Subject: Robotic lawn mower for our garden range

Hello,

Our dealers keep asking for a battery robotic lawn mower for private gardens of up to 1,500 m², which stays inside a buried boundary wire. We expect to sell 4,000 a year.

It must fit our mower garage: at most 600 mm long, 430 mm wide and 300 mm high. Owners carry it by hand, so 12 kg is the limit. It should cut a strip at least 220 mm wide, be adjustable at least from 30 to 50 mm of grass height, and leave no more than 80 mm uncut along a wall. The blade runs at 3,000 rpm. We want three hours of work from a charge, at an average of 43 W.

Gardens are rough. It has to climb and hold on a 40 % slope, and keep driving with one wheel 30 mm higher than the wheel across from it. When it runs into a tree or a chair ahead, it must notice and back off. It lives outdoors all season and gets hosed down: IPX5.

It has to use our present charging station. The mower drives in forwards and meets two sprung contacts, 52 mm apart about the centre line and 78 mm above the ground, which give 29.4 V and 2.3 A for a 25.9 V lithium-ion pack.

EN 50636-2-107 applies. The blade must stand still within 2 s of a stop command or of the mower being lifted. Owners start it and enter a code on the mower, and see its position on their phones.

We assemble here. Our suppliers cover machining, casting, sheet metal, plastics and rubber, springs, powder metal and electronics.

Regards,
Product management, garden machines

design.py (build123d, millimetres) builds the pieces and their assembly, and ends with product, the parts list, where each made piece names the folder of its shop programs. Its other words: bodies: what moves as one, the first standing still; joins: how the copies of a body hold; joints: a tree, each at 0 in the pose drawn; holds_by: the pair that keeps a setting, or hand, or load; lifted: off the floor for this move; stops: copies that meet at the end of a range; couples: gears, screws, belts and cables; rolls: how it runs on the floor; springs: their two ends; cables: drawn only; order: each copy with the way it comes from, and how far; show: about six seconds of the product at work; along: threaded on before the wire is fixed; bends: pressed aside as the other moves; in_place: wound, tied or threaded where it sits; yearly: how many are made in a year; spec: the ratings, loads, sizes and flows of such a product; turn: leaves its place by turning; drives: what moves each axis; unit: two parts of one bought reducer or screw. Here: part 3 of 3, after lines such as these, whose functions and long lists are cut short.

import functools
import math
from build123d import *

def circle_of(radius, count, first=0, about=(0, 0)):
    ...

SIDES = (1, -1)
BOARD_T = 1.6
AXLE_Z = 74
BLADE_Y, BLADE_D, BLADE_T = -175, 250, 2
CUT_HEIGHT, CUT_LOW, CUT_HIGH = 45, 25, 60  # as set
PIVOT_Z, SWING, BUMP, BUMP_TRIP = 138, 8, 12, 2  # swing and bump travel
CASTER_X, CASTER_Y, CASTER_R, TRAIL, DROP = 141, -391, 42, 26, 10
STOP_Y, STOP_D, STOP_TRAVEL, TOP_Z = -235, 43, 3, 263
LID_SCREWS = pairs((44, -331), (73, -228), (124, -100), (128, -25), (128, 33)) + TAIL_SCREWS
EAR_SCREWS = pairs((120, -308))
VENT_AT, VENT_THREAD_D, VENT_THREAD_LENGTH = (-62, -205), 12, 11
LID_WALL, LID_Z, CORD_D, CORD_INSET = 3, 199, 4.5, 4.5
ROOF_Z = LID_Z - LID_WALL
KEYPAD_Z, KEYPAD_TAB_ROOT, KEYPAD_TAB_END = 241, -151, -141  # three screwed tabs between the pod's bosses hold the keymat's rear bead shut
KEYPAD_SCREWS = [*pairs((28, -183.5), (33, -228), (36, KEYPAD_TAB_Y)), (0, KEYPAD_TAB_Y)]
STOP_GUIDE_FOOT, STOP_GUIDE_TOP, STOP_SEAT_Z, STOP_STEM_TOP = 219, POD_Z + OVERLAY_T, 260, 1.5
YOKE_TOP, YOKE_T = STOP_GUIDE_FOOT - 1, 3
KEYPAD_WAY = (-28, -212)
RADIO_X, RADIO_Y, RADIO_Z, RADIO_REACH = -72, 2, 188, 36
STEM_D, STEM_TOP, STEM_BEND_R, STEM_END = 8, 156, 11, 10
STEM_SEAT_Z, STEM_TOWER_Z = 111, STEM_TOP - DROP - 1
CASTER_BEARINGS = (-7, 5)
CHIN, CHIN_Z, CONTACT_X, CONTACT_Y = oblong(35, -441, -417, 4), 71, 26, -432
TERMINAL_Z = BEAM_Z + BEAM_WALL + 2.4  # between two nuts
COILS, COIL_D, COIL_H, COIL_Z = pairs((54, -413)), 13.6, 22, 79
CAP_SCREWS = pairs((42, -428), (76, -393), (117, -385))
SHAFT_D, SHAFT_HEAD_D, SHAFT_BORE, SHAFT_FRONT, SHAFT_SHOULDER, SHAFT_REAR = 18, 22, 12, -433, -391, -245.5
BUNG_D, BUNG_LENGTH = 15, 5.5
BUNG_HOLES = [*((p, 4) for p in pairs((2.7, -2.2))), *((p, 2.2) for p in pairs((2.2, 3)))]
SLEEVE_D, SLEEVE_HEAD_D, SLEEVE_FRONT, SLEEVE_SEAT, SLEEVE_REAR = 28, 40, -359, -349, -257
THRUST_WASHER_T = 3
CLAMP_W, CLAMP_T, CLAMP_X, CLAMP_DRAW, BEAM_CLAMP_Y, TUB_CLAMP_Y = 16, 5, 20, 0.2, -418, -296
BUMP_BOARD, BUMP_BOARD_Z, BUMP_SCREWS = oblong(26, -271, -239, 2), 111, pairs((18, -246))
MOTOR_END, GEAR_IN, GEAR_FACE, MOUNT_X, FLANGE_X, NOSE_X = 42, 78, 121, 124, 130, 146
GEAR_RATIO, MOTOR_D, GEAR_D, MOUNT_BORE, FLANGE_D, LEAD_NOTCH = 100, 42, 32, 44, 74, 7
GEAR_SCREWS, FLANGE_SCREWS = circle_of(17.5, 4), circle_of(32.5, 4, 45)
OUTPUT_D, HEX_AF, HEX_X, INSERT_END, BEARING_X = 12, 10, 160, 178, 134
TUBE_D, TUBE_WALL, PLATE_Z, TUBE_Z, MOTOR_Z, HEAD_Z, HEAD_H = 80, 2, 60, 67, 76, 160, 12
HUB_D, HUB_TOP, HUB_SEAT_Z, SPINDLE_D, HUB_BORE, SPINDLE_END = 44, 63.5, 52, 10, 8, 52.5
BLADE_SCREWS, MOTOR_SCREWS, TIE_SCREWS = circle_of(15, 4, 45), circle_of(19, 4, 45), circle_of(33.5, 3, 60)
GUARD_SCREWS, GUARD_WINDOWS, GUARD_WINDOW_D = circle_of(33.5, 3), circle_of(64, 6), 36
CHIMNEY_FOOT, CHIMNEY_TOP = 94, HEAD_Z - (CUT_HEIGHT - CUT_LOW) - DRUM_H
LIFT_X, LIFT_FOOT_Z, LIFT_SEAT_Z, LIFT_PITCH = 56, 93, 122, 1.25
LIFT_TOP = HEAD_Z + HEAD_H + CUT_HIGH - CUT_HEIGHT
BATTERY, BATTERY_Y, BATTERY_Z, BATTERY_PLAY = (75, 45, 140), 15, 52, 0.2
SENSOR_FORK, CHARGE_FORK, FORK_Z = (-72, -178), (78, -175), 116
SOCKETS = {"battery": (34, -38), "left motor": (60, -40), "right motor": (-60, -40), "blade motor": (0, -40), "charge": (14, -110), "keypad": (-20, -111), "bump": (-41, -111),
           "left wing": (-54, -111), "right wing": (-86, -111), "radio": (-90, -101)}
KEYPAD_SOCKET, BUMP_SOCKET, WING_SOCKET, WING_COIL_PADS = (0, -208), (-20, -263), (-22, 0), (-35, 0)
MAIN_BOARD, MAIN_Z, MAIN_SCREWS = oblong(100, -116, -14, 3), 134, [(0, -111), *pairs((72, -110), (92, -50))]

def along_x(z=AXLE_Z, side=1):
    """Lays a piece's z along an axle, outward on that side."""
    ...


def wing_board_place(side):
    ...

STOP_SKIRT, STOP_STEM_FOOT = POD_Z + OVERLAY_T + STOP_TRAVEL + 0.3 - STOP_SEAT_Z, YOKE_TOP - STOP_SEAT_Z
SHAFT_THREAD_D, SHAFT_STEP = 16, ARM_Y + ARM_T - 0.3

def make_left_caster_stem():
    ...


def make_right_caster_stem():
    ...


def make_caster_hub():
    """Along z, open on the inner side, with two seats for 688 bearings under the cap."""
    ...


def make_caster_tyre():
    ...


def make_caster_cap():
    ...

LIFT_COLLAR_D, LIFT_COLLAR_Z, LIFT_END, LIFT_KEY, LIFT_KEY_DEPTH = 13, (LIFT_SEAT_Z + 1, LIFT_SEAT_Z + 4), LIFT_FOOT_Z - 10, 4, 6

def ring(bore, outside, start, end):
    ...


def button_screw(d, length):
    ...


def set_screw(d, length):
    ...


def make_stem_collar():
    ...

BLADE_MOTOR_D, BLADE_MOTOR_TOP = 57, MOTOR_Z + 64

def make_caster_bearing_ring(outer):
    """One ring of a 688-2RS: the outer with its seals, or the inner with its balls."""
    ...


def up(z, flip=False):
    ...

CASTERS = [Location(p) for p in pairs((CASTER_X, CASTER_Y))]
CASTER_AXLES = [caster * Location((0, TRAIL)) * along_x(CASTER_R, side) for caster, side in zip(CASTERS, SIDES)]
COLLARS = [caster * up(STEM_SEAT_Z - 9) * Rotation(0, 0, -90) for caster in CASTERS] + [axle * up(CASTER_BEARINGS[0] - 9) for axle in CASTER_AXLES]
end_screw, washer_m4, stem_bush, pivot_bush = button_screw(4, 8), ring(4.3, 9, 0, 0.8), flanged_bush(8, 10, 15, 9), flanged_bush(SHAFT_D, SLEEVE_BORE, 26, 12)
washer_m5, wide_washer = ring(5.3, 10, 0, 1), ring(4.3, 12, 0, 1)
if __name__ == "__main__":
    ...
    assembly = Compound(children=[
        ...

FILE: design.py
        # casters
        *[caster * p * stem_bush for caster in CASTERS for p in (up(STEM_TOWER_Z), up(STEM_SEAT_Z, True))],  # Stem bush
        CASTERS[0] * make_left_caster_stem(),  # Left caster stem-1
        CASTERS[1] * make_right_caster_stem(),  # Right caster stem-1
        *[p * part for part in [make_stem_collar()] for p in COLLARS],  # Stem collar
        *[p * along_x(4) * up(STEM_D / 2 + 4) * part for part in [set_screw(4, 4)] for p in COLLARS],  # Collar screw, thread lock
        *[caster * up(STEM_TOP) * part for part in [ring(4.2, 14, 0, 3)] for caster in CASTERS],  # Lift magnet
        *[caster * up(STEM_TOP + 3) * part for part in [button_screw(4, 10)] for caster in CASTERS],  # Magnet screw, thread lock
        *[axle * up(CASTER_BEARINGS[0] - 1) * part for part in [ring(8.05, 10.5, 0, 1)] for axle in CASTER_AXLES],  # Caster shim
        *[axle * up(z) * part for part in [make_caster_bearing_ring(True)] for axle in CASTER_AXLES for z in CASTER_BEARINGS],  # Caster bearing outer ring
        *[axle * up(z) * part for part in [make_caster_bearing_ring(False)] for axle in CASTER_AXLES for z in CASTER_BEARINGS],  # Caster bearing inner ring
        *[axle * up(STEM_END) * washer_m5 for axle in CASTER_AXLES],  # Caster washer
        *[axle * up(STEM_END + 1) * end_screw for axle in CASTER_AXLES],  # Caster screw, thread lock
        *[axle * part for part in [make_caster_hub()] for axle in CASTER_AXLES],  # Caster hub
        *[axle * part for part in [make_caster_tyre()] for axle in CASTER_AXLES],  # Caster tyre
        *[axle * part for part in [make_caster_cap()] for axle in CASTER_AXLES],  # Caster cap
    ])


def made(folder, material, finish, **more):
    return {"folder": folder, "material": material, "finish": finish, **more}


def bought(name, material, finish, grams, **more):
    return {"bought": name, "material": material, "finish": finish, "grams": grams, **more}


def standard(name, *pieces):
    return {piece: {"bought": name, "material": "stainless steel 304", "finish": "stainless steel"} for piece in pieces}


def tapped(d, pitch, points, start, end, male=False):
    return [{"male": male, "d": d, "pitch": pitch, "from": [x, y, start], "to": [x, y, end]} for x, y in points]


def sealing_screw(head, d, pitch, length, grams):
    return bought(f"{head} sealing screw M{d} x {length} with an O-ring under its head, stainless", "stainless steel 304", "stainless steel", grams, threads=tapped(d, pitch, AXIS, 0, -length, True))


def some(piece, first=1, last=None):
    return [f"{piece}-{k}" for k in range(first, (last or first) + 1)]


def each(k, *pieces):
    return [f"{piece}-{k}" for piece in pieces]


def put(copies, way=None, travel=30):
    copies = [copies] if isinstance(copies, str) else copies
    return {"put": copies, "from": list(way), "travel": travel} if way else {"put": copies}


UP, DOWN, FRONT, REAR, AXIS = (0, 0, 1), (0, 0, -1), (0, -1, 0), (0, 1, 0), [(0, 0)]
HANDS = (("left", 1, 1), ("right", -1, 2))  # name, side, number of the copy
GLOSS, MATT, TYRE_BLACK = "#2c2c30 gloss plastic", "#48484c plastic", "#38383b rubber"
WHEEL_MOTOR = "brushless motor 42 mm, 24 V 30 W, 5000 rpm, with Hall sensor encoder"
GEARBOX = "planetary gearbox 32 mm, three stages, 100:1, 4.5 N m, with needle bearing"
CASTER_BEARING = "sealed ball bearing 688-2RS, 8 x 16 x 5, stainless"
BLADE_MOTOR = "brushless motor 57 mm, 24 V 100 W, 3000 rpm, with Hall sensor encoder, two 6900 bearings and a keyed shaft"
STEM_BUSH = bought("flanged plain bush 8 x 10 x 9, polymer", "acetal (POM)", "dark grey plastic", 0.5)
COLLAR = bought("shaft collar DIN 705 A8, stainless", "stainless steel 304", "stainless steel", 9, threads=[{"male": False, "d": 4, "pitch": 0.7, "from": [8, 0, 4], "to": [4, 0, 4]}])
WIDE_WASHER = bought("wide washer DIN 9021 M4, stainless", "stainless steel 304", "stainless steel", 0.8)


def stem(name):
    return f"{name.capitalize()} caster stem-1"


def stem_threads(side):
    return tapped(4, 0.7, AXIS, STEM_TOP, STEM_TOP - 10) + [{"male": False, "d": 4, "pitch": 0.7, "from": [side * STEM_END, TRAIL, CASTER_R], "to": [side * (STEM_END - 10), TRAIL, CASTER_R]}]


def drive_steps(name, side, k):
    out, inward, four = (side, 0, 0), (-side, 0, 0), (4 * k - 3, 4 * k)
    return [{"group": f"{name} flange", "steps": [put(each(k, "Drive flange")), put(each(k, "Wheel bearing outer ring", "Wheel bearing inner ring"), out)]},
            {"group": f"{name} drive", "steps": [
                put(each(k, "Gearbox housing", "Gearbox sun", "Gearbox output")), put(each(k, "Wheel motor stator", "Wheel motor rotor"), inward),
                put(some("Wheel motor screw, thread lock", 2 * k - 1, 2 * k), inward, 50), put(f"@{name} flange", out, 70), put(some("Gearbox screw, thread lock", *four), out),
                put(each(k, "Wheel shaft seal"), out, 50)]},
            put(some("Flange insert", *four), out), put(each(k, "Flange O-ring"), out), put(f"@{name} drive", out, 130), put(some("Flange screw, thread lock", *four), out)]


def wheel_steps(name, side, k):
    out, inward = (side, 0, 0), (-side, 0, 0)
    return [{"group": f"{name} wheel", "steps": [put(each(k, "Wheel insert")), put(each(k, "Wheel disc"), out), put(each(k, "Tyre"), inward, 60)]},  # the disc is moulded round its insert
            put(f"@{name} wheel", out, 60), put(each(k, "Wheel washer"), out), put(each(k, "Wheel screw, thread lock"), out), put(each(k, "Hub cap"), out)]


def caster_steps(name, side, k):
    out, inward, first, second = (side, 0, 0), (-side, 0, 0), 2 * k - 1, 2 * k
    rings = ("Caster bearing outer ring", "Caster bearing inner ring")
    return [{"group": f"{name} caster wheel", "steps": [put(each(k, "Caster hub")), put(each(k, "Caster tyre"), inward, 50), put(each(first, *rings), inward), put(each(second, *rings), out)]},  # the tyre is moulded onto its hub
            {"group": f"{name} caster", "steps": [
                put(stem(name)), put(each(k, "Stem collar"), UP, 70), put(each(k, "Collar screw, thread lock"), FRONT), put(each(k + 2, "Stem collar"), out, 40), put(each(k + 2, "Collar screw, thread lock"), DOWN),
                put(each(k, "Caster shim"), out), put(f"@{name} caster wheel", out, 50), put(each(k, "Caster washer"), out), put(each(k, "Caster screw, thread lock"), out), put(each(k, "Caster cap"), out)]},
            put(each(first, "Stem bush"), UP), put(each(second, "Stem bush"), DOWN), put(f"@{name} caster", DOWN, 80), put(each(k, "Lift magnet"), UP), put(each(k, "Magnet screw, thread lock"), UP)]


def cable(d, finish, *through):
    """through: (body, point) or (body, point, direction); left out, the direction runs from the point before to the one after."""
    ways = [stop[2] if len(stop) > 2 else tuple((Vector(through[min(k + 1, len(through) - 1)][1]) - Vector(through[max(k - 1, 0)][1])).normalized()) for k, stop in enumerate(through)]
    return {"d": d, "finish": finish, "through": [[stop[0], [round(v, 1) for v in stop[1]], [round(v, 2) for v in way]] for stop, way in zip(through, ways)]}


def socket(name, above=0):
    return ("body", (*SOCKETS[name], MAIN_Z + BOARD_T + above), DOWN)


def through_shaft(hole):
    """Through one hole of the bung, and on along the bore."""
    (x, y), _ = BUNG_HOLES[hole]
    return [("front axle", (x, at, PIVOT_Z - y), REAR) for at in (SHAFT_FRONT - 1, SHAFT_FRONT + BUNG_LENGTH + 2, SHAFT_REAR + 1)]


def service_loop(about, radius, first, quarters, top):
    """Slack that lets the lid be laid beside the tub: an anticlockwise coil that sinks by 6 a turn."""
    places = circle_of(radius, 4, first, about)
    return [("body", (*places[k % 4], top - 1.5 * k), tuple(Vector(0, 1).rotate(Axis.Z, first + 90 * k))) for k in range(quarters + 1)]


def in_fork(fork, d, place):
    return ("body", (*fork, FORK_Z + place * (d + 0.1)), REAR)


def on_wing_board(side, x, y, z):
    return tuple((wing_board_place(side) * Location((x, y, z))).position)


product = {
    "name": "Robotic lawn mower",
    "yearly": 4000,
    "pieces": {
        "Tub": made("tub", "PP-GF30", MATT),
        "Lid": made("lid", "ASA", GLOSS),
        "Cover": made("cover", "ASA", GLOSS),
        "Cover post": made("cover_post", "rubber EPDM", "black rubber"),
        "Keypad pod": made("pod", "ASA", GLOSS),
        "Pod gasket": made("pod_gasket", "foam", "black foam"),
        "Keypad overlay": made("overlay", "PET", MATT),
        "Keymat": made("keymat", "silicone", "#77777b rubber"),
        "Stop button": made("stop_button", "PC", "#e0202c plastic"),
        "Stop stem": made("stop_stem", "stainless steel 303", "stainless steel", threads=tapped(4, 0.7, AXIS, STOP_STEM_FOOT, STOP_STEM_FOOT + 9)),
        "Stop yoke": made("stop_yoke", "PA6-GF30", "black plastic"),
        "Stop spring": made("stop_spring", "stainless steel 304", "stainless steel"),
        "Deck": made("deck", "PP", MATT),
        "Front comb": made("front_comb", "PP", MATT),
        "Battery pad": made("battery_pad", "foam", "black foam"),
        "Main board": made("main_board", "FR4", "green"),
        "Keypad board": made("keypad_board", "FR4", "green"),
        "Wing board": made("wing_board", "FR4", "green"),
        "Bump board": made("bump_board", "FR4", "green"),
        "Drive flange": made("drive_flange", "aluminium 6061-T6", "aluminium"),
        "Wheel insert": made("wheel_insert", "sintered stainless steel", "stainless steel"),
        "Wheel disc": made("wheel_disc", "PA6-GF30", MATT),
        "Tyre": made("tyre", "rubber EPDM", TYRE_BLACK),
        "Hub cap": made("hub_cap", "TPE", MATT),
        "Guide drum": made("guide_drum", "acetal (POM)", "white plastic"),
        "Motor plate": made("motor_plate", "aluminium 6061-T6", "aluminium", threads=tapped(4, 0.7, TIE_SCREWS, MOTOR_Z, MOTOR_Z - 9) + tapped(4, 0.7, GUARD_SCREWS, PLATE_Z, PLATE_Z + 8)),
        "Carrier tube": made("carrier_tube", "aluminium 6063-T6", "aluminium"),
        "Carrier head": made("carrier_head", "PA6-GF30", "black plastic"),
        "Blade guard": made("blade_guard", "PP", "black plastic"),
        "Blade hub": made("blade_hub", "aluminium 6061-T6", "aluminium"),
        "Blade": made("blade", "stainless steel 420", "stainless steel"),
        "Height screw": made("height_screw", "stainless steel 303", "stainless steel", threads=tapped(8, LIFT_PITCH, AXIS, LIFT_TOP, LIFT_COLLAR_Z[1] + 3, True)),
        "Pivot sleeve": made("pivot_sleeve", "aluminium 6061-T6", "aluminium"),
        "Pivot shaft": made("pivot_shaft", "stainless steel 303", "stainless steel", threads=tapped(SHAFT_THREAD_D, 1, AXIS, SHAFT_REAR, SHAFT_STEP + 1.5, True)),
        "Cable bung": made("cable_bung", "rubber EPDM", "black rubber"),
        "Clamp plate": made("clamp_plate", "stainless steel 304", "stainless steel"),
        "Stop arm": made("stop_arm", "stainless steel 304", "stainless steel"),
        "Bellows": made("bellows", "rubber EPDM", "black rubber"),
        "Bumper spring": made("bumper_spring", "stainless steel 304", "stainless steel"),
        "Front beam": made("beam", "ASA", MATT),
        "Beam cap": made("beam_cap", "ASA", MATT),
        "Nose pad": made("nose_pad", "rubber EPDM", "#48484c rubber"),
        "Charging contact": made("charging_contact", "stainless steel 304", "stainless steel"),
        "Left caster stem": made("left_caster_stem", "stainless steel 304", "stainless steel", threads=stem_threads(1)),
        "Right caster stem": made("right_caster_stem", "stainless steel 304", "stainless steel", threads=stem_threads(-1)),
        "Caster hub": made("caster_hub", "PA6-GF30", MATT),
        "Caster tyre": made("caster_tyre", "TPE", "#48484c rubber"),
        "Caster cap": made("caster_cap", "TPE", MATT),
        "Wheel motor stator": bought(WHEEL_MOTOR, "steel", "zinc steel", 250),
        "Wheel motor rotor": bought(WHEEL_MOTOR, "steel", "steel", 80),
        "Gearbox sun": bought(GEARBOX, "steel", "steel", 2),
        "Gearbox housing": bought(GEARBOX, "steel", "blackened steel", 140, threads=tapped(3, 0.5, GEAR_SCREWS, GEAR_FACE, GEAR_FACE - 7) + tapped(3, 0.5, GEAR_SCREWS[1::2], GEAR_IN, GEAR_IN + 6)),
        "Gearbox output": bought(GEARBOX, "stainless steel", "steel", 150, threads=tapped(5, 0.8, AXIS, INSERT_END - 0.5, HEX_X + 2)),
        "Blade motor stator": bought(BLADE_MOTOR, "steel", "blackened steel", 640, threads=tapped(4, 0.7, MOTOR_SCREWS, MOTOR_Z, MOTOR_Z + 8)),
        "Blade motor rotor": bought(BLADE_MOTOR, "stainless steel", "steel", 220, threads=tapped(4, 0.7, AXIS, SPINDLE_END, SPINDLE_END + 12)),
        "Blade motor bearing": bought(BLADE_MOTOR, "steel", "steel", 12),
        "Battery": bought("lithium-ion battery pack 25.9 V 7 Ah, 14 cells 18650 of 3.5 Ah, with protection board and thermistor", "plastic", "#2456a8 plastic", 850),
        "Radio module": bought("GSM, satellite and Bluetooth radio module with antennas, 5 V 2 W", "plastic", "black plastic", 45),
        "Boundary coil": bought("ferrite coil 100 mH, potted, with leads", "plastic", "black plastic", 14),
        "Vent": bought("screw-in membrane vent M12 x 1.5 with O-ring, IP68", "plastic", "black plastic", 3, threads=tapped(VENT_THREAD_D, 1.5, AXIS, VENT_THREAD_LENGTH, 0, True)),
        "Wheel shaft seal": bought("lip seal 12 x 24 x 5, NBR", "rubber NBR", "black rubber", 3),
        "Spindle seal": bought("lip seal 10 x 18 x 5, NBR", "rubber NBR", "black rubber", 2),
        "Body seal": bought("closed-cell EPDM sponge cord 4.5 mm, 1.44 m", "foam", "black foam", 10),
        "Beam seal": bought("self-adhesive EPDM sponge strip 2 x 2, 0.8 m", "foam", "black foam", 1),
        "Buffer": bought("push-in rubber buffer 10 x 10, 60 Shore A", "rubber EPDM", "black rubber", 1),
        "Stem bush": STEM_BUSH,
        "Height screw bush": STEM_BUSH,
        "Stop bush": STEM_BUSH,
        "Pivot bush": bought("flanged plain bush 18 x 20 x 12, bronze, PTFE lined", "bronze", "bronze", 7),
        "Stem collar": COLLAR,
        "Height collar": COLLAR,
        "Hub key": bought("parallel key DIN 6885 A 2 x 2 x 8, stainless", "stainless steel 304", "stainless steel", 0.2),
        "Thrust washer": bought("plain washer DIN 125 A19, stainless", "stainless steel 304", "stainless steel", 15),
        "Shaft nut": bought("thin lock nut M16 x 1, 22 across flats, stainless", "stainless steel 304", "stainless steel", 7, threads=tapped(SHAFT_THREAD_D, 1, AXIS, 0, 4)),
        "Caster shim": bought("shim ring 8 x 10.5 x 1, stainless", "stainless steel 304", "stainless steel", 0.3),
        "Lift magnet": bought("ring magnet 14 x 4.2 x 3, neodymium", "steel", "nickel", 3),  # south pole up

        "Bellows clip": bought("boot clip 42 mm, stainless", "stainless steel 304", "blackened steel", 3),
        "Ring terminal": bought("crimp ring terminal M3, 0.75 mm2", "copper", "tin", 0.3),
        "Shaft lock washer": bought("serrated lock washer DIN 6798 A17, stainless", "stainless steel 304", "stainless steel", 2),
        "Wheel washer": bought("fender washer 5.3 x 25 x 1.5, stainless", "stainless steel 304", "stainless steel", 5.5),
        "Height stop washer": WIDE_WASHER,
        "Hub washer": WIDE_WASHER,
        "Rain electrode": sealing_screw("button head", 3, 0.5, 16, 1),
        "Gearbox screw, thread lock": sealing_screw("socket cap", 3, 0.5, 14, 1.1),
        "Motor screw, thread lock": sealing_screw("socket cap", 4, 0.7, 12, 2),
        "Wheel bearing outer ring": {"bought": "BEARING 6901"},
        "Wheel bearing inner ring": {"bought": "BEARING 6901"},
        "Caster bearing outer ring": bought(CASTER_BEARING, "stainless steel", "stainless steel", 2.5),
        "Caster bearing inner ring": bought(CASTER_BEARING, "stainless steel", "stainless steel", 1.3),
        "Flange O-ring": {"bought": "ORING 44x2"},
        "Carrier O-ring": {"bought": "ORING 80x3"},
        "Sleeve O-ring": {"bought": "ORING 25x2"},
        "Stop O-ring": {"bought": "ORING 7.8x1.2"},
        "Height screw O-ring": {"bought": "ORING 7.8x1.3"},
        "Flange insert": {"bought": "INSERT M4x8"},
        "Height nut": {"bought": "INSERT M8x10"},
        "Sealing washer": {"bought": "NYLON M4"},
        "Stop magnet": {"bought": "MAGNET 4x2"},  # north pole up
        "Bump magnet": {"bought": "MAGNET 6x3"},
        **standard("TAPPING 4.2x16", "Lid screw", "Pod screw", "Deck screw", "Clamp screw"),
        **standard("TAPPING 4.2x13", "Post screw", "Comb screw", "Drum screw", "Beam screw"),
        **standard("TAPPING 2.9x9.5", "Keypad screw", "Radio screw", "Main board screw", "Bump board screw", "Wing board screw"),
        **standard("ISO7380 M4x8", "Height stop screw, thread lock", "Caster screw, thread lock"),
        **standard("ISO7380 M4x10", "Hub screw, thread lock", "Guard screw, thread lock", "Stop screw, thread lock", "Magnet screw, thread lock"),
        **standard("ISO7380 M5x12", "Blade screw, thread lock"),
        **standard("ISO4762 M3x40", "Wheel motor screw, thread lock"),
        **standard("ISO4017 M3x40", "Contact screw"),  # threaded up to its head
        **standard("ISO4762 M4x14", "Flange screw, thread lock"),
        **standard("ISO4762 M4x100", "Tie screw, thread lock"),
        **standard("ISO4762 M5x14", "Wheel screw, thread lock"),
        **standard("ISO4026 M4x4", "Collar screw, thread lock", "Height collar screw, thread lock"),
        **standard("ISO4032 M3", "Contact nut"),
        **standard("ISO10511 M3", "Electrode nut", "Terminal nut"),
        **standard("ISO4035 M12x1.5", "Vent nut"),
        **standard("ISO7089 M4", "Guard washer"),
        **standard("ISO7089 M5", "Post washer", "Caster washer"),
    },
    "bodies": {
        "body": ["Tub-1"],
        **{f"{name} wheel": each(k, "Gearbox output", "Wheel bearing inner ring", "Wheel insert", "Wheel disc", "Tyre", "Wheel washer", "Wheel screw, thread lock", "Hub cap") for name, _, k in HANDS},
        **{f"{name} rotor": each(k, "Wheel motor rotor", "Gearbox sun") for name, _, k in HANDS},
        "carrier": [*each(1, "Motor plate", "Carrier tube", "Carrier head", "Blade motor stator", "Spindle seal", "Height nut", "Blade guard"), *some("Blade motor bearing", 1, 2), *some("Motor screw, thread lock", 1, 4),
                    *(copy for piece in ("Tie screw, thread lock", "Guard washer", "Guard screw, thread lock") for copy in some(piece, 1, 3))],
        "blade": [*each(1, "Blade motor rotor", "Hub key", "Blade hub", "Hub washer", "Hub screw, thread lock", "Blade"), *some("Blade screw, thread lock", 1, 4)],
        "height screw": each(1, "Height screw", "Height collar", "Height collar screw, thread lock", "Height stop washer", "Height stop screw, thread lock"),
        "front axle": [*each(1, "Front beam", "Beam cap", "Beam seal", "Nose pad", "Pivot shaft", "Thrust washer", "Stop arm", "Bump magnet", "Shaft lock washer", "Shaft nut", "Cable bung"), "Clamp plate-2", *some("Clamp screw", 3, 4),
                       *some("Beam screw", 1, len(CAP_SCREWS)), *some("Wing board screw", 1, 4), *some("Stem bush", 1, 4), *some("Contact nut", 1, 4),
                       *(copy for k in (1, 2) for copy in each(k, "Charging contact", "Contact screw", "Ring terminal", "Terminal nut", "Boundary coil", "Wing board", "Buffer"))],
        **{f"{name} caster": [stem(name), *each(k, "Stem collar", "Collar screw, thread lock", "Lift magnet", "Magnet screw, thread lock", "Caster shim", "Caster washer", "Caster screw, thread lock"), *each(k + 2, "Stem collar", "Collar screw, thread lock"),
                              *some("Caster bearing inner ring", 2 * k - 1, 2 * k)] for name, _, k in HANDS},
        **{f"{name} caster wheel": [*each(k, "Caster hub", "Caster tyre", "Caster cap"), *some("Caster bearing outer ring", 2 * k - 1, 2 * k)] for name, _, k in HANDS},
        "stop button": [*each(1, "Stop button", "Stop stem", "Stop yoke", "Stop screw, thread lock"), *some("Stop magnet", 1, 2)],
    },
    "joins": [
        ["Battery pad-1", "Battery-1", "glue"], ["Pod gasket-1", "Lid-1", "glue"], ["Keypad overlay-1", "Keypad pod-1", "glue"], ["Stop button-1", "Stop stem-1", "overmould"], ["Bump magnet-1", "Stop arm-1", "glue"],
        ["Nose pad-1", "Front beam-1", "glue"], ["Spindle seal-1", "Motor plate-1", "press"], ["Carrier tube-1", "Motor plate-1", "glue"], ["Beam seal-1", "Beam cap-1", "glue"],
        ["Cable bung-1", "Pivot shaft-1", "press"], ["Bellows-1", "Pivot sleeve-1", "clamp"], ["Bellows clip-1", "Bellows-1", "clamp"],
        *([post, "Cover-1", "press"] for post in some("Cover post", 1, 4)),
        *([bush, "Tub-1", "press"] for bush in some("Height screw bush", 1, 2)),
        ["Height nut-1", "Carrier head-1", "press"], *([insert, "Tub-1", "press"] for insert in some("Flange insert", 1, 8)),
        *([bush, "Front beam-1", "press"] for bush in some("Stem bush", 1, 4)),
        *([f"{a}-{k}", f"{b}-{k}", how] for k in (1, 2) for a, b, how in (
            ("Gearbox sun", "Wheel motor rotor", "glue"), ("Wheel disc", "Wheel insert", "overmould"), ("Tyre", "Wheel disc", "press"), ("Hub cap", "Wheel disc", "press"), ("Wheel bearing outer ring", "Drive flange", "press"),
            ("Wheel bearing inner ring", "Gearbox output", "glue"),  # anaerobic retaining compound of medium strength
            ("Wheel shaft seal", "Drive flange", "press"), ("Caster tyre", "Caster hub", "overmould"), ("Caster cap", "Caster hub", "press"))),
        *([f"{a}-{k}", f"{b}-1", how] for k in (1, 2) for a, b, how in (
            ("Pivot bush", "Pivot sleeve", "press"), ("Boundary coil", "Front beam", "glue"), ("Buffer", "Stop arm", "snap"), ("Stop bush", "Keypad pod", "press"), ("Stop magnet", "Stop yoke", "glue"))),
        *([f"Caster bearing outer ring-{n}", f"Caster hub-{k}", "press"] for k in (1, 2) for n in (2 * k - 1, 2 * k)),  # a push fit as moulded: shoulder, collar and washer hold them
    ],
    "joints": [
        *({"name": f"{name} {what}", "type": "hinge", "on": "body", "moves": f"{name} {what}", "at": [side * x, 0, AXLE_Z], "axis": [1, 0, 0]} for what, x in (("wheel", BEARING_X), ("rotor", GEAR_IN)) for name, side, _ in HANDS),
        {"name": "height screw", "type": "hinge", "on": "body", "moves": "height screw", "at": [LIFT_X, BLADE_Y, LIFT_SEAT_Z], "axis": [0, 0, -1],
         "range": [(z - CUT_HEIGHT) * 360 / LIFT_PITCH for z in (CUT_LOW, CUT_HIGH)], "holds_by": ["Height screw O-ring-1", "Height screw-1"]},  # the thread locks itself, and the O-ring's drag keeps it from shaking round
        {"name": "cutting height", "type": "slide", "on": "body", "moves": "carrier", "at": [0, BLADE_Y, CHIMNEY_TOP], "axis": [0, 0, 1], "range": [CUT_LOW - CUT_HEIGHT, CUT_HIGH - CUT_HEIGHT]},
        {"name": "blade", "type": "hinge", "on": "carrier", "moves": "blade", "at": [0, BLADE_Y, MOTOR_Z], "axis": [0, 0, 1]},
        {"name": "front axle", "type": "turn-slide", "on": "body", "moves": "front axle", "at": [0, TUB_CLAMP_Y, PIVOT_Z], "axis": [0, 1, 0], "range": {"slide": [0, BUMP], "turn": [-SWING, SWING]}, "holds_by": "load", "lifted": True},
        *({"name": f"{name} caster", "type": "turn-slide", "on": "front axle", "moves": f"{name} caster", "at": [side * CASTER_X, CASTER_Y, STEM_SEAT_Z], "axis": [0, 0, 1],
           "range": {"slide": [-DROP, 0], "turn": [-180, 180]}, "holds_by": "load", "lifted": True} for name, side, _ in HANDS),  # they swivel without end
        *({"name": f"{name} caster wheel", "type": "hinge", "on": f"{name} caster", "moves": f"{name} caster wheel", "at": [side * CASTER_X, CASTER_Y + TRAIL, CASTER_R], "axis": [1, 0, 0]} for name, side, _ in HANDS),
        {"name": "stop button", "type": "slide", "on": "body", "moves": "stop button", "at": [0, STOP_Y, STOP_GUIDE_TOP], "axis": [0, 0, -1], "range": [0, STOP_TRAVEL]},
    ],
    "stops": [
        {"joint": "cutting height", "at": CUT_LOW - CUT_HEIGHT, "between": ["Carrier head-1", "Guide drum-1"]},
        {"joint": "cutting height", "at": CUT_HIGH - CUT_HEIGHT, "between": ["Carrier head-1", "Height stop washer-1"]},
        {"joint": "front axle.slide", "at": 0, "between": ["Stop arm-1", "Pivot bush-2"]},
        {"joint": "front axle.slide", "at": BUMP, "between": ["Thrust washer-1", "Pivot bush-1"]},
        *({"joint": "front axle.turn", "at": side * SWING, "between": ["Stop arm-1", "Tub-1"]} for side in SIDES),
        *({"joint": f"{name} caster.slide", "at": 0, "between": [f"Stem collar-{k}", f"Stem bush-{2 * k}"]} for name, _, k in HANDS),
        *({"joint": f"{name} caster.slide", "at": -DROP, "between": [f"Lift magnet-{k}", f"Stem bush-{2 * k - 1}"]} for name, _, k in HANDS),
        {"joint": "stop button", "at": 0, "between": ["Stop yoke-1", "Stop bush-2"]},
        {"joint": "stop button", "at": STOP_TRAVEL, "between": ["Stop button-1", "Stop bush-1"]},
    ],
    "bends": [["Buffer-1", "Tub-1"], ["Buffer-2", "Tub-1"], ["Bellows-1", "Front beam-1"], ["Bellows-1", "Beam cap-1"]],
    "couples": [
        *({"follows": f"{name} rotor", "drive": f"{name} wheel", "ratio": GEAR_RATIO, "between": each(k, "Gearbox sun", "Gearbox output"), "unit": True} for name, _, k in HANDS),
        {"follows": "cutting height", "drive": "height screw", "ratio": LIFT_PITCH / 360, "between": ["Height nut-1", "Height screw-1"]},
    ],
    "drives": [
        *({"joint": f"{name} wheel", "by": each(k, "Wheel motor stator", "Wheel motor rotor"), "rated": 4, "peak": 4.5, "speed": 300} for name, _, k in HANDS),
        {"joint": "blade", "by": ["Blade motor stator-1", "Blade motor rotor-1"], "rated": 0.32, "peak": 0.6, "speed": 18000},
    ],
    "rolls": {"along": [0, -1, 0], "wheels": [[f"{name} {what}", f"{tyre}-{k}"] for what, tyre in (("wheel", "Tyre"), ("caster wheel", "Caster tyre")) for name, _, k in HANDS]},
    "springs": [
        {"copy": "Bumper spring-1", "from": ["body", [0, SLEEVE_FRONT, PIVOT_Z]], "to": ["front axle", [0, SHAFT_SHOULDER + THRUST_WASHER_T, PIVOT_Z]]},
        {"copy": "Stop spring-1", "from": ["body", [0, STOP_Y, LID_Z]], "to": ["stop button", [0, STOP_Y, YOKE_TOP - YOKE_T]]},
    ],
    # Rails: pack 25.9 V (29.4 full) through a 10 A fuse and the main switch, a MOSFET that the ON/OFF key latches, feeds the three bridges, and the processor holds their sum to 8 A;
    # ahead of the switch only the latch's own 3.3 V, 0.03 mA; charge 29.4 V 2.3 A from the chin's contacts through a 4 A fuse, a diode and a switch; 12 V 0.1 A for the gate drivers;
    # 5 V 1 A for radio and the motors' Hall sensors; 3.3 V 0.2 A for processor, buzzer, keypad, wing and bump boards.
    # Each wheel motor (1.7 A, held to 1.9 A by the processor) and the blade motor (5 A, 8 A peak) has a three-phase bridge on the main board and one eight-core cable for phases and Hall sensors.
    # Two Hall switches under the stop button (keypad cable) and one at each caster (wing cables) pull their line low while they see their magnet, so any broken wire or lost magnet stops the mower.
    # Stop, or a caster that is down for 0.5 s, clears a latch that only the START key sets. Without the processor, that shorts the windings of all three motors, which brakes the blade and lets the wheels do no more than creep on a slope.
    # The bump sensor, the rain electrodes and the coils go to the processor.
    # Each lead ends in a keyed plug on its socket, but for the coils' soldered ones; the radio's is a JST XH, which fits no other socket.
    "cables": [
        cable(5, "red rubber", ("body", (28, BATTERY_Y - BATTERY[1] / 2, 176), FRONT), ("body", (32, -20, 175)), socket("battery", 18), socket("battery")),
        *(cable(5.5, "black rubber", ("body", (side * (MOTOR_END + 3.5), 0, AXLE_Z + MOTOR_D / 2 - LEAD_NOTCH), UP), ("body", (side * (MOTOR_END + 3.5), 0, 104), UP), ("body", (side * 56, 0, 150), UP),
                ("body", (side * 60, -20, 170), FRONT), socket(f"{name} motor", 15), socket(f"{name} motor")) for name, side, _ in HANDS),
        cable(6, "black rubber", ("carrier", (0, BLADE_Y - 9, BLADE_MOTOR_TOP), UP), ("carrier", (0, BLADE_Y - 9, HEAD_Z - 3), UP), ("carrier", (0, BLADE_Y + 11, HEAD_Z + HEAD_H + 4), REAR), ("carrier", (2, BLADE_Y + 46, HEAD_Z + HEAD_H + 4), REAR),
              ("body", (20, -96, 172), REAR), ("body", (2, -62, 177), REAR), socket("blade motor", 20), socket("blade motor")),
        cable(4, "grey rubber", ("body", (*KEYPAD_SOCKET, KEYPAD_Z), DOWN), ("body", (-6, -209, 219)), ("body", (*KEYPAD_WAY, ROOF_Z + 1.5)), ("body", (-48, -226, 184)), ("body", (-58, -250, 180), FRONT),
              *service_loop((-38, -284), 20, 180, 3, 178), ("body", (-56, -246, 168)), ("body", (-58, -170, 166), REAR), ("body", (-36, -126, 168)), socket("keypad", 14), socket("keypad")),
        cable(4, "grey rubber", ("body", (RADIO_X - 16, RADIO_Y - 30, RADIO_Z - 6), FRONT), *service_loop((-64, -76), 24, 180, 7, 182), ("body", (-87, -70, 168)), ("body", (-90, -90, 164)), socket("radio", 14), socket("radio")),
        cable(4, "grey rubber", ("body", (*BUMP_SOCKET, BUMP_BOARD_Z + BOARD_T), UP), ("body", (-32, -266, 128), (-1, 0, 0)), ("body", (-58, -262, 121)), ("body", (-61, -228, 118), REAR), ("body", (-69, -198, 117)), in_fork(SENSOR_FORK, 4, 0),
              ("body", (-66, -150, 122)), ("body", (-46, -130, 146)), ("body", (-41, -120, 158), REAR), socket("bump", 12), socket("bump")),
        *(cable(4, "grey rubber", ("front axle", on_wing_board(side, *WING_SOCKET, 0), DOWN), ("front axle", on_wing_board(side, *WING_SOCKET, -17), DOWN), ("front axle", (side * 56, -408, 126), (-side, 0, 0)), ("front axle", (side * 34, -414, 145)),
                ("front axle", (side * 30, -430, 157)), ("front axle", (side * 14, -445, 150)), *through_shaft(k - 1), ("body", (-11 + 2 * side, -226.5, 141 + 2.5 * side)), ("body", (-36, -214, 136 + 2.5 * side)),
                ("body", (-64, -198, 130 - 4.2 * k)), in_fork(SENSOR_FORK, 4, 3 - k),
                ("body", (SOCKETS[f"{name} wing"][0] * 0.6 - 30, SOCKETS[f"{name} wing"][1] - 22, 152)), socket(f"{name} wing", 12), socket(f"{name} wing")) for name, side, k in HANDS),
        *(cable(2.2, colour, ("front axle", (side * (CONTACT_X - 8), CONTACT_Y, TERMINAL_Z + 1.4), (-side, 0.2, 0.2)), ("front axle", (side * 9, -430.6, 108), (-side, 0, 0.5)), ("front axle", (side * 3.5, -437, 118)),
                ("front axle", (side * 2.6, -442, 128), UP), *through_shaft(k + 1), ("body", (11, -229 - 1.5 * side, 138)), ("body", (32, -218, 142 - 1.3 * side)), ("body", (66, -200, 120 + 2.5 * k)), in_fork(CHARGE_FORK, 2.2, k - 1),
                ("body", (70 + 2 * side, -148, 124)), ("body", (48 + 2 * side, -128, 150)), ("body", (24 + 2 * side, -115, 162 - 1.2 * side)),
                *(("body", (SOCKETS["charge"][0] + 2 * side, SOCKETS["charge"][1], MAIN_Z + BOARD_T + above), DOWN) for above in (16, 0))) for (_, side, k), colour in zip(HANDS, ("red rubber", "black rubber"))),
        *(cable(1.6, "yellow rubber", ("front axle", (x, y, COIL_Z + COIL_H), UP), ("front axle", on_wing_board(side, *WING_COIL_PADS, 0), UP)) for side, (x, y) in zip(SIDES, COILS)),
    ],
    "order": [
        put("Tub-1"), put("Vent-1", DOWN, 80), put("Vent nut-1", UP, 100), *(step for hand in HANDS for step in drive_steps(*hand)),
        put("Height screw O-ring-1", DOWN), put("Height screw bush-1", UP), put("Height screw bush-2", DOWN),
        put("Carrier O-ring-1", UP, 100), put("Guide drum-1", UP, 100), put(some("Drum screw", 1, 3), UP), put("Guide drum-2", DOWN, 70), put(some("Drum screw", 4, 6), DOWN),
        {"group": "carrier", "steps": [
            put([*each(1, "Blade motor stator", "Blade motor rotor"), *some("Blade motor bearing", 1, 2)]), put("Hub key-1", (1, 0, 0), 50), put("Motor plate-1", DOWN), put(some("Motor screw, thread lock", 1, 4), DOWN), put("Spindle seal-1", DOWN),
            put("Carrier tube-1", UP, 100), put("Carrier head-1", UP), put(some("Tie screw, thread lock", 1, 3), UP, 110), put("Height nut-1", UP), put("Height screw-1", DOWN), put("Height stop washer-1", UP), put("Height stop screw, thread lock-1", UP)]},
        put("@carrier", UP, 150), put("Height collar-1", DOWN), put("Height collar screw, thread lock-1", (1, 0, 0)),
        put("Bump board-1", UP, 90), put(some("Bump board screw", 1, 2), UP),
        {"group": "sleeve", "steps": [put("Pivot sleeve-1"), put("Pivot bush-1", FRONT), put("Pivot bush-2", REAR), put("Sleeve O-ring-1", REAR, 100)]},
        put("@sleeve", FRONT, 115), put("Clamp plate-1", UP, 50), put(some("Clamp screw", 1, 2), UP),
        {"group": "shaft", "steps": [put("Pivot shaft-1"), put("Cable bung-1", FRONT, 8)]},
        {"group": "beam cap", "steps": [put("Beam cap-1"), put("Beam seal-1", DOWN)]},
        {"group": "front axle", "steps": [
            put("Front beam-1"), put("Nose pad-1", FRONT), put(some("Contact nut", 3, 4), DOWN), put(some("Charging contact", 1, 2), DOWN), put(some("Contact screw", 1, 2), DOWN),
            *(put(some(piece, 1, 2), UP, 90) for piece in ("Contact nut", "Ring terminal", "Terminal nut")),
            put(some("Boundary coil", 1, 2), UP, 90), put("@shaft", REAR, 40), put("Clamp plate-2", UP), put(some("Clamp screw", 3, 4), UP), *(step for hand in HANDS for step in caster_steps(*hand)),
            put(some("Wing board", 1, 2), UP), put(some("Wing board screw", 1, 4), UP), put("@beam cap", UP), put(some("Beam screw", 1, 2), DOWN, 100), put(some("Beam screw", 3, len(CAP_SCREWS)), DOWN, 70),
            *(put(copy, REAR, 160) for copy in each(1, "Bellows", "Thrust washer", "Bumper spring"))]},
        put("@front axle", FRONT, 180), {"put": ["Bellows clip-1"], "in_place": "opened"},
        {"group": "stop arm", "steps": [put("Stop arm-1"), put("Bump magnet-1", REAR)]},
        *({"put": copies, "path": [[0, back, 0], [0, 0, 80]]} for copies, back in ((["@stop arm"], 11.5), (["Shaft lock washer-1"], 8), (["Shaft nut-1"], 6), (some("Buffer", 1, 2), 7.5))),
        put("Main board-1", UP, 70), put(some("Main board screw", 1, 5), UP), put("Battery-1", UP, 150), put("Battery pad-1", UP),
        {"group": "stop button", "steps": [put("Stop stem-1"), put("Stop button-1", UP)]},  # the button is moulded round its stem
        {"group": "stop yoke", "steps": [put("Stop yoke-1"), put(some("Stop magnet", 1, 2), UP)]},
        {"group": "pod", "steps": [
            put("Keypad pod-1"), put("Keypad overlay-1", UP), put("Stop O-ring-1", UP), put("Stop bush-1", UP), put("Stop bush-2", DOWN), put("@stop button", UP, 50),
            put("Keymat-1", DOWN, 60), put("Keypad board-1", DOWN, 50), put(some("Keypad screw", 1, len(KEYPAD_SCREWS)), DOWN), put(some("Rain electrode", 1, 2), UP), put(some("Electrode nut", 1, 2), DOWN),
            put("@stop yoke", DOWN, 60), put("Stop screw, thread lock-1", DOWN)]},
        {"group": "lid", "steps": [
            put("Lid-1"), put("Pod gasket-1", UP, 40), put("Stop spring-1", UP, 40), put("@pod", UP, 50), put(some("Pod screw", 1, 4), DOWN, 60), put("Radio module-1", DOWN), put(some("Radio screw", 1, 2), DOWN), put("Body seal-1", DOWN),
            put(some("Cover post", 1, 4), UP), put(some("Post washer", 1, 4), UP), put(some("Post screw", 1, 4), UP)]},
        put("@lid", UP, 40), *(put(some(piece, 1, len(LID_SCREWS + EAR_SCREWS)), UP) for piece in ("Sealing washer", "Lid screw")), put("Cover-1", UP, 80),
        {"group": "deck", "steps": [put("Deck-1"), put("Front comb-1", DOWN, 50), put(some("Comb screw", 1, 2), FRONT)]},
        put("@deck", DOWN, 130), put(some("Deck screw", 1, 6), DOWN), *(step for hand in HANDS for step in wheel_steps(*hand)),
        put("Blade guard-1", DOWN, 80), put(some("Guard washer", 1, 3), DOWN), put(some("Guard screw, thread lock", 1, 3), DOWN),
        put("Blade hub-1", DOWN), put("Hub washer-1", DOWN), put("Hub screw, thread lock-1", DOWN), put("Blade-1", DOWN), put(some("Blade screw, thread lock", 1, 4), DOWN),
    ],
    "show": [
        {"move": {"height screw": (CUT_LOW - CUT_HEIGHT) * 360 / LIFT_PITCH}, "seconds": 1},
        {"move": {"roll": 450, "blade": 2160}, "seconds": 2, "steady": True},
        {"move": {"front axle.slide": BUMP}, "seconds": 0.3},
        {"move": {"front axle.slide": 0, "roll": 250, "blade": 3600, "left caster.turn": 180, "right caster.turn": -180}, "seconds": 1.2},
        {"move": {"roll": 500, "blade": 5400, "left caster.turn": 0, "right caster.turn": 0}, "seconds": 1.4},
        {"move": {"stop button": STOP_TRAVEL}, "seconds": 0.3},
    ],
    "spec": {"size": [386, 534, 263], "grams": 10500, "volts": 25.9, "watts": 43, "run_hours": 3, "ip": 45, "use": "outdoor", "rpm": 3000},
}
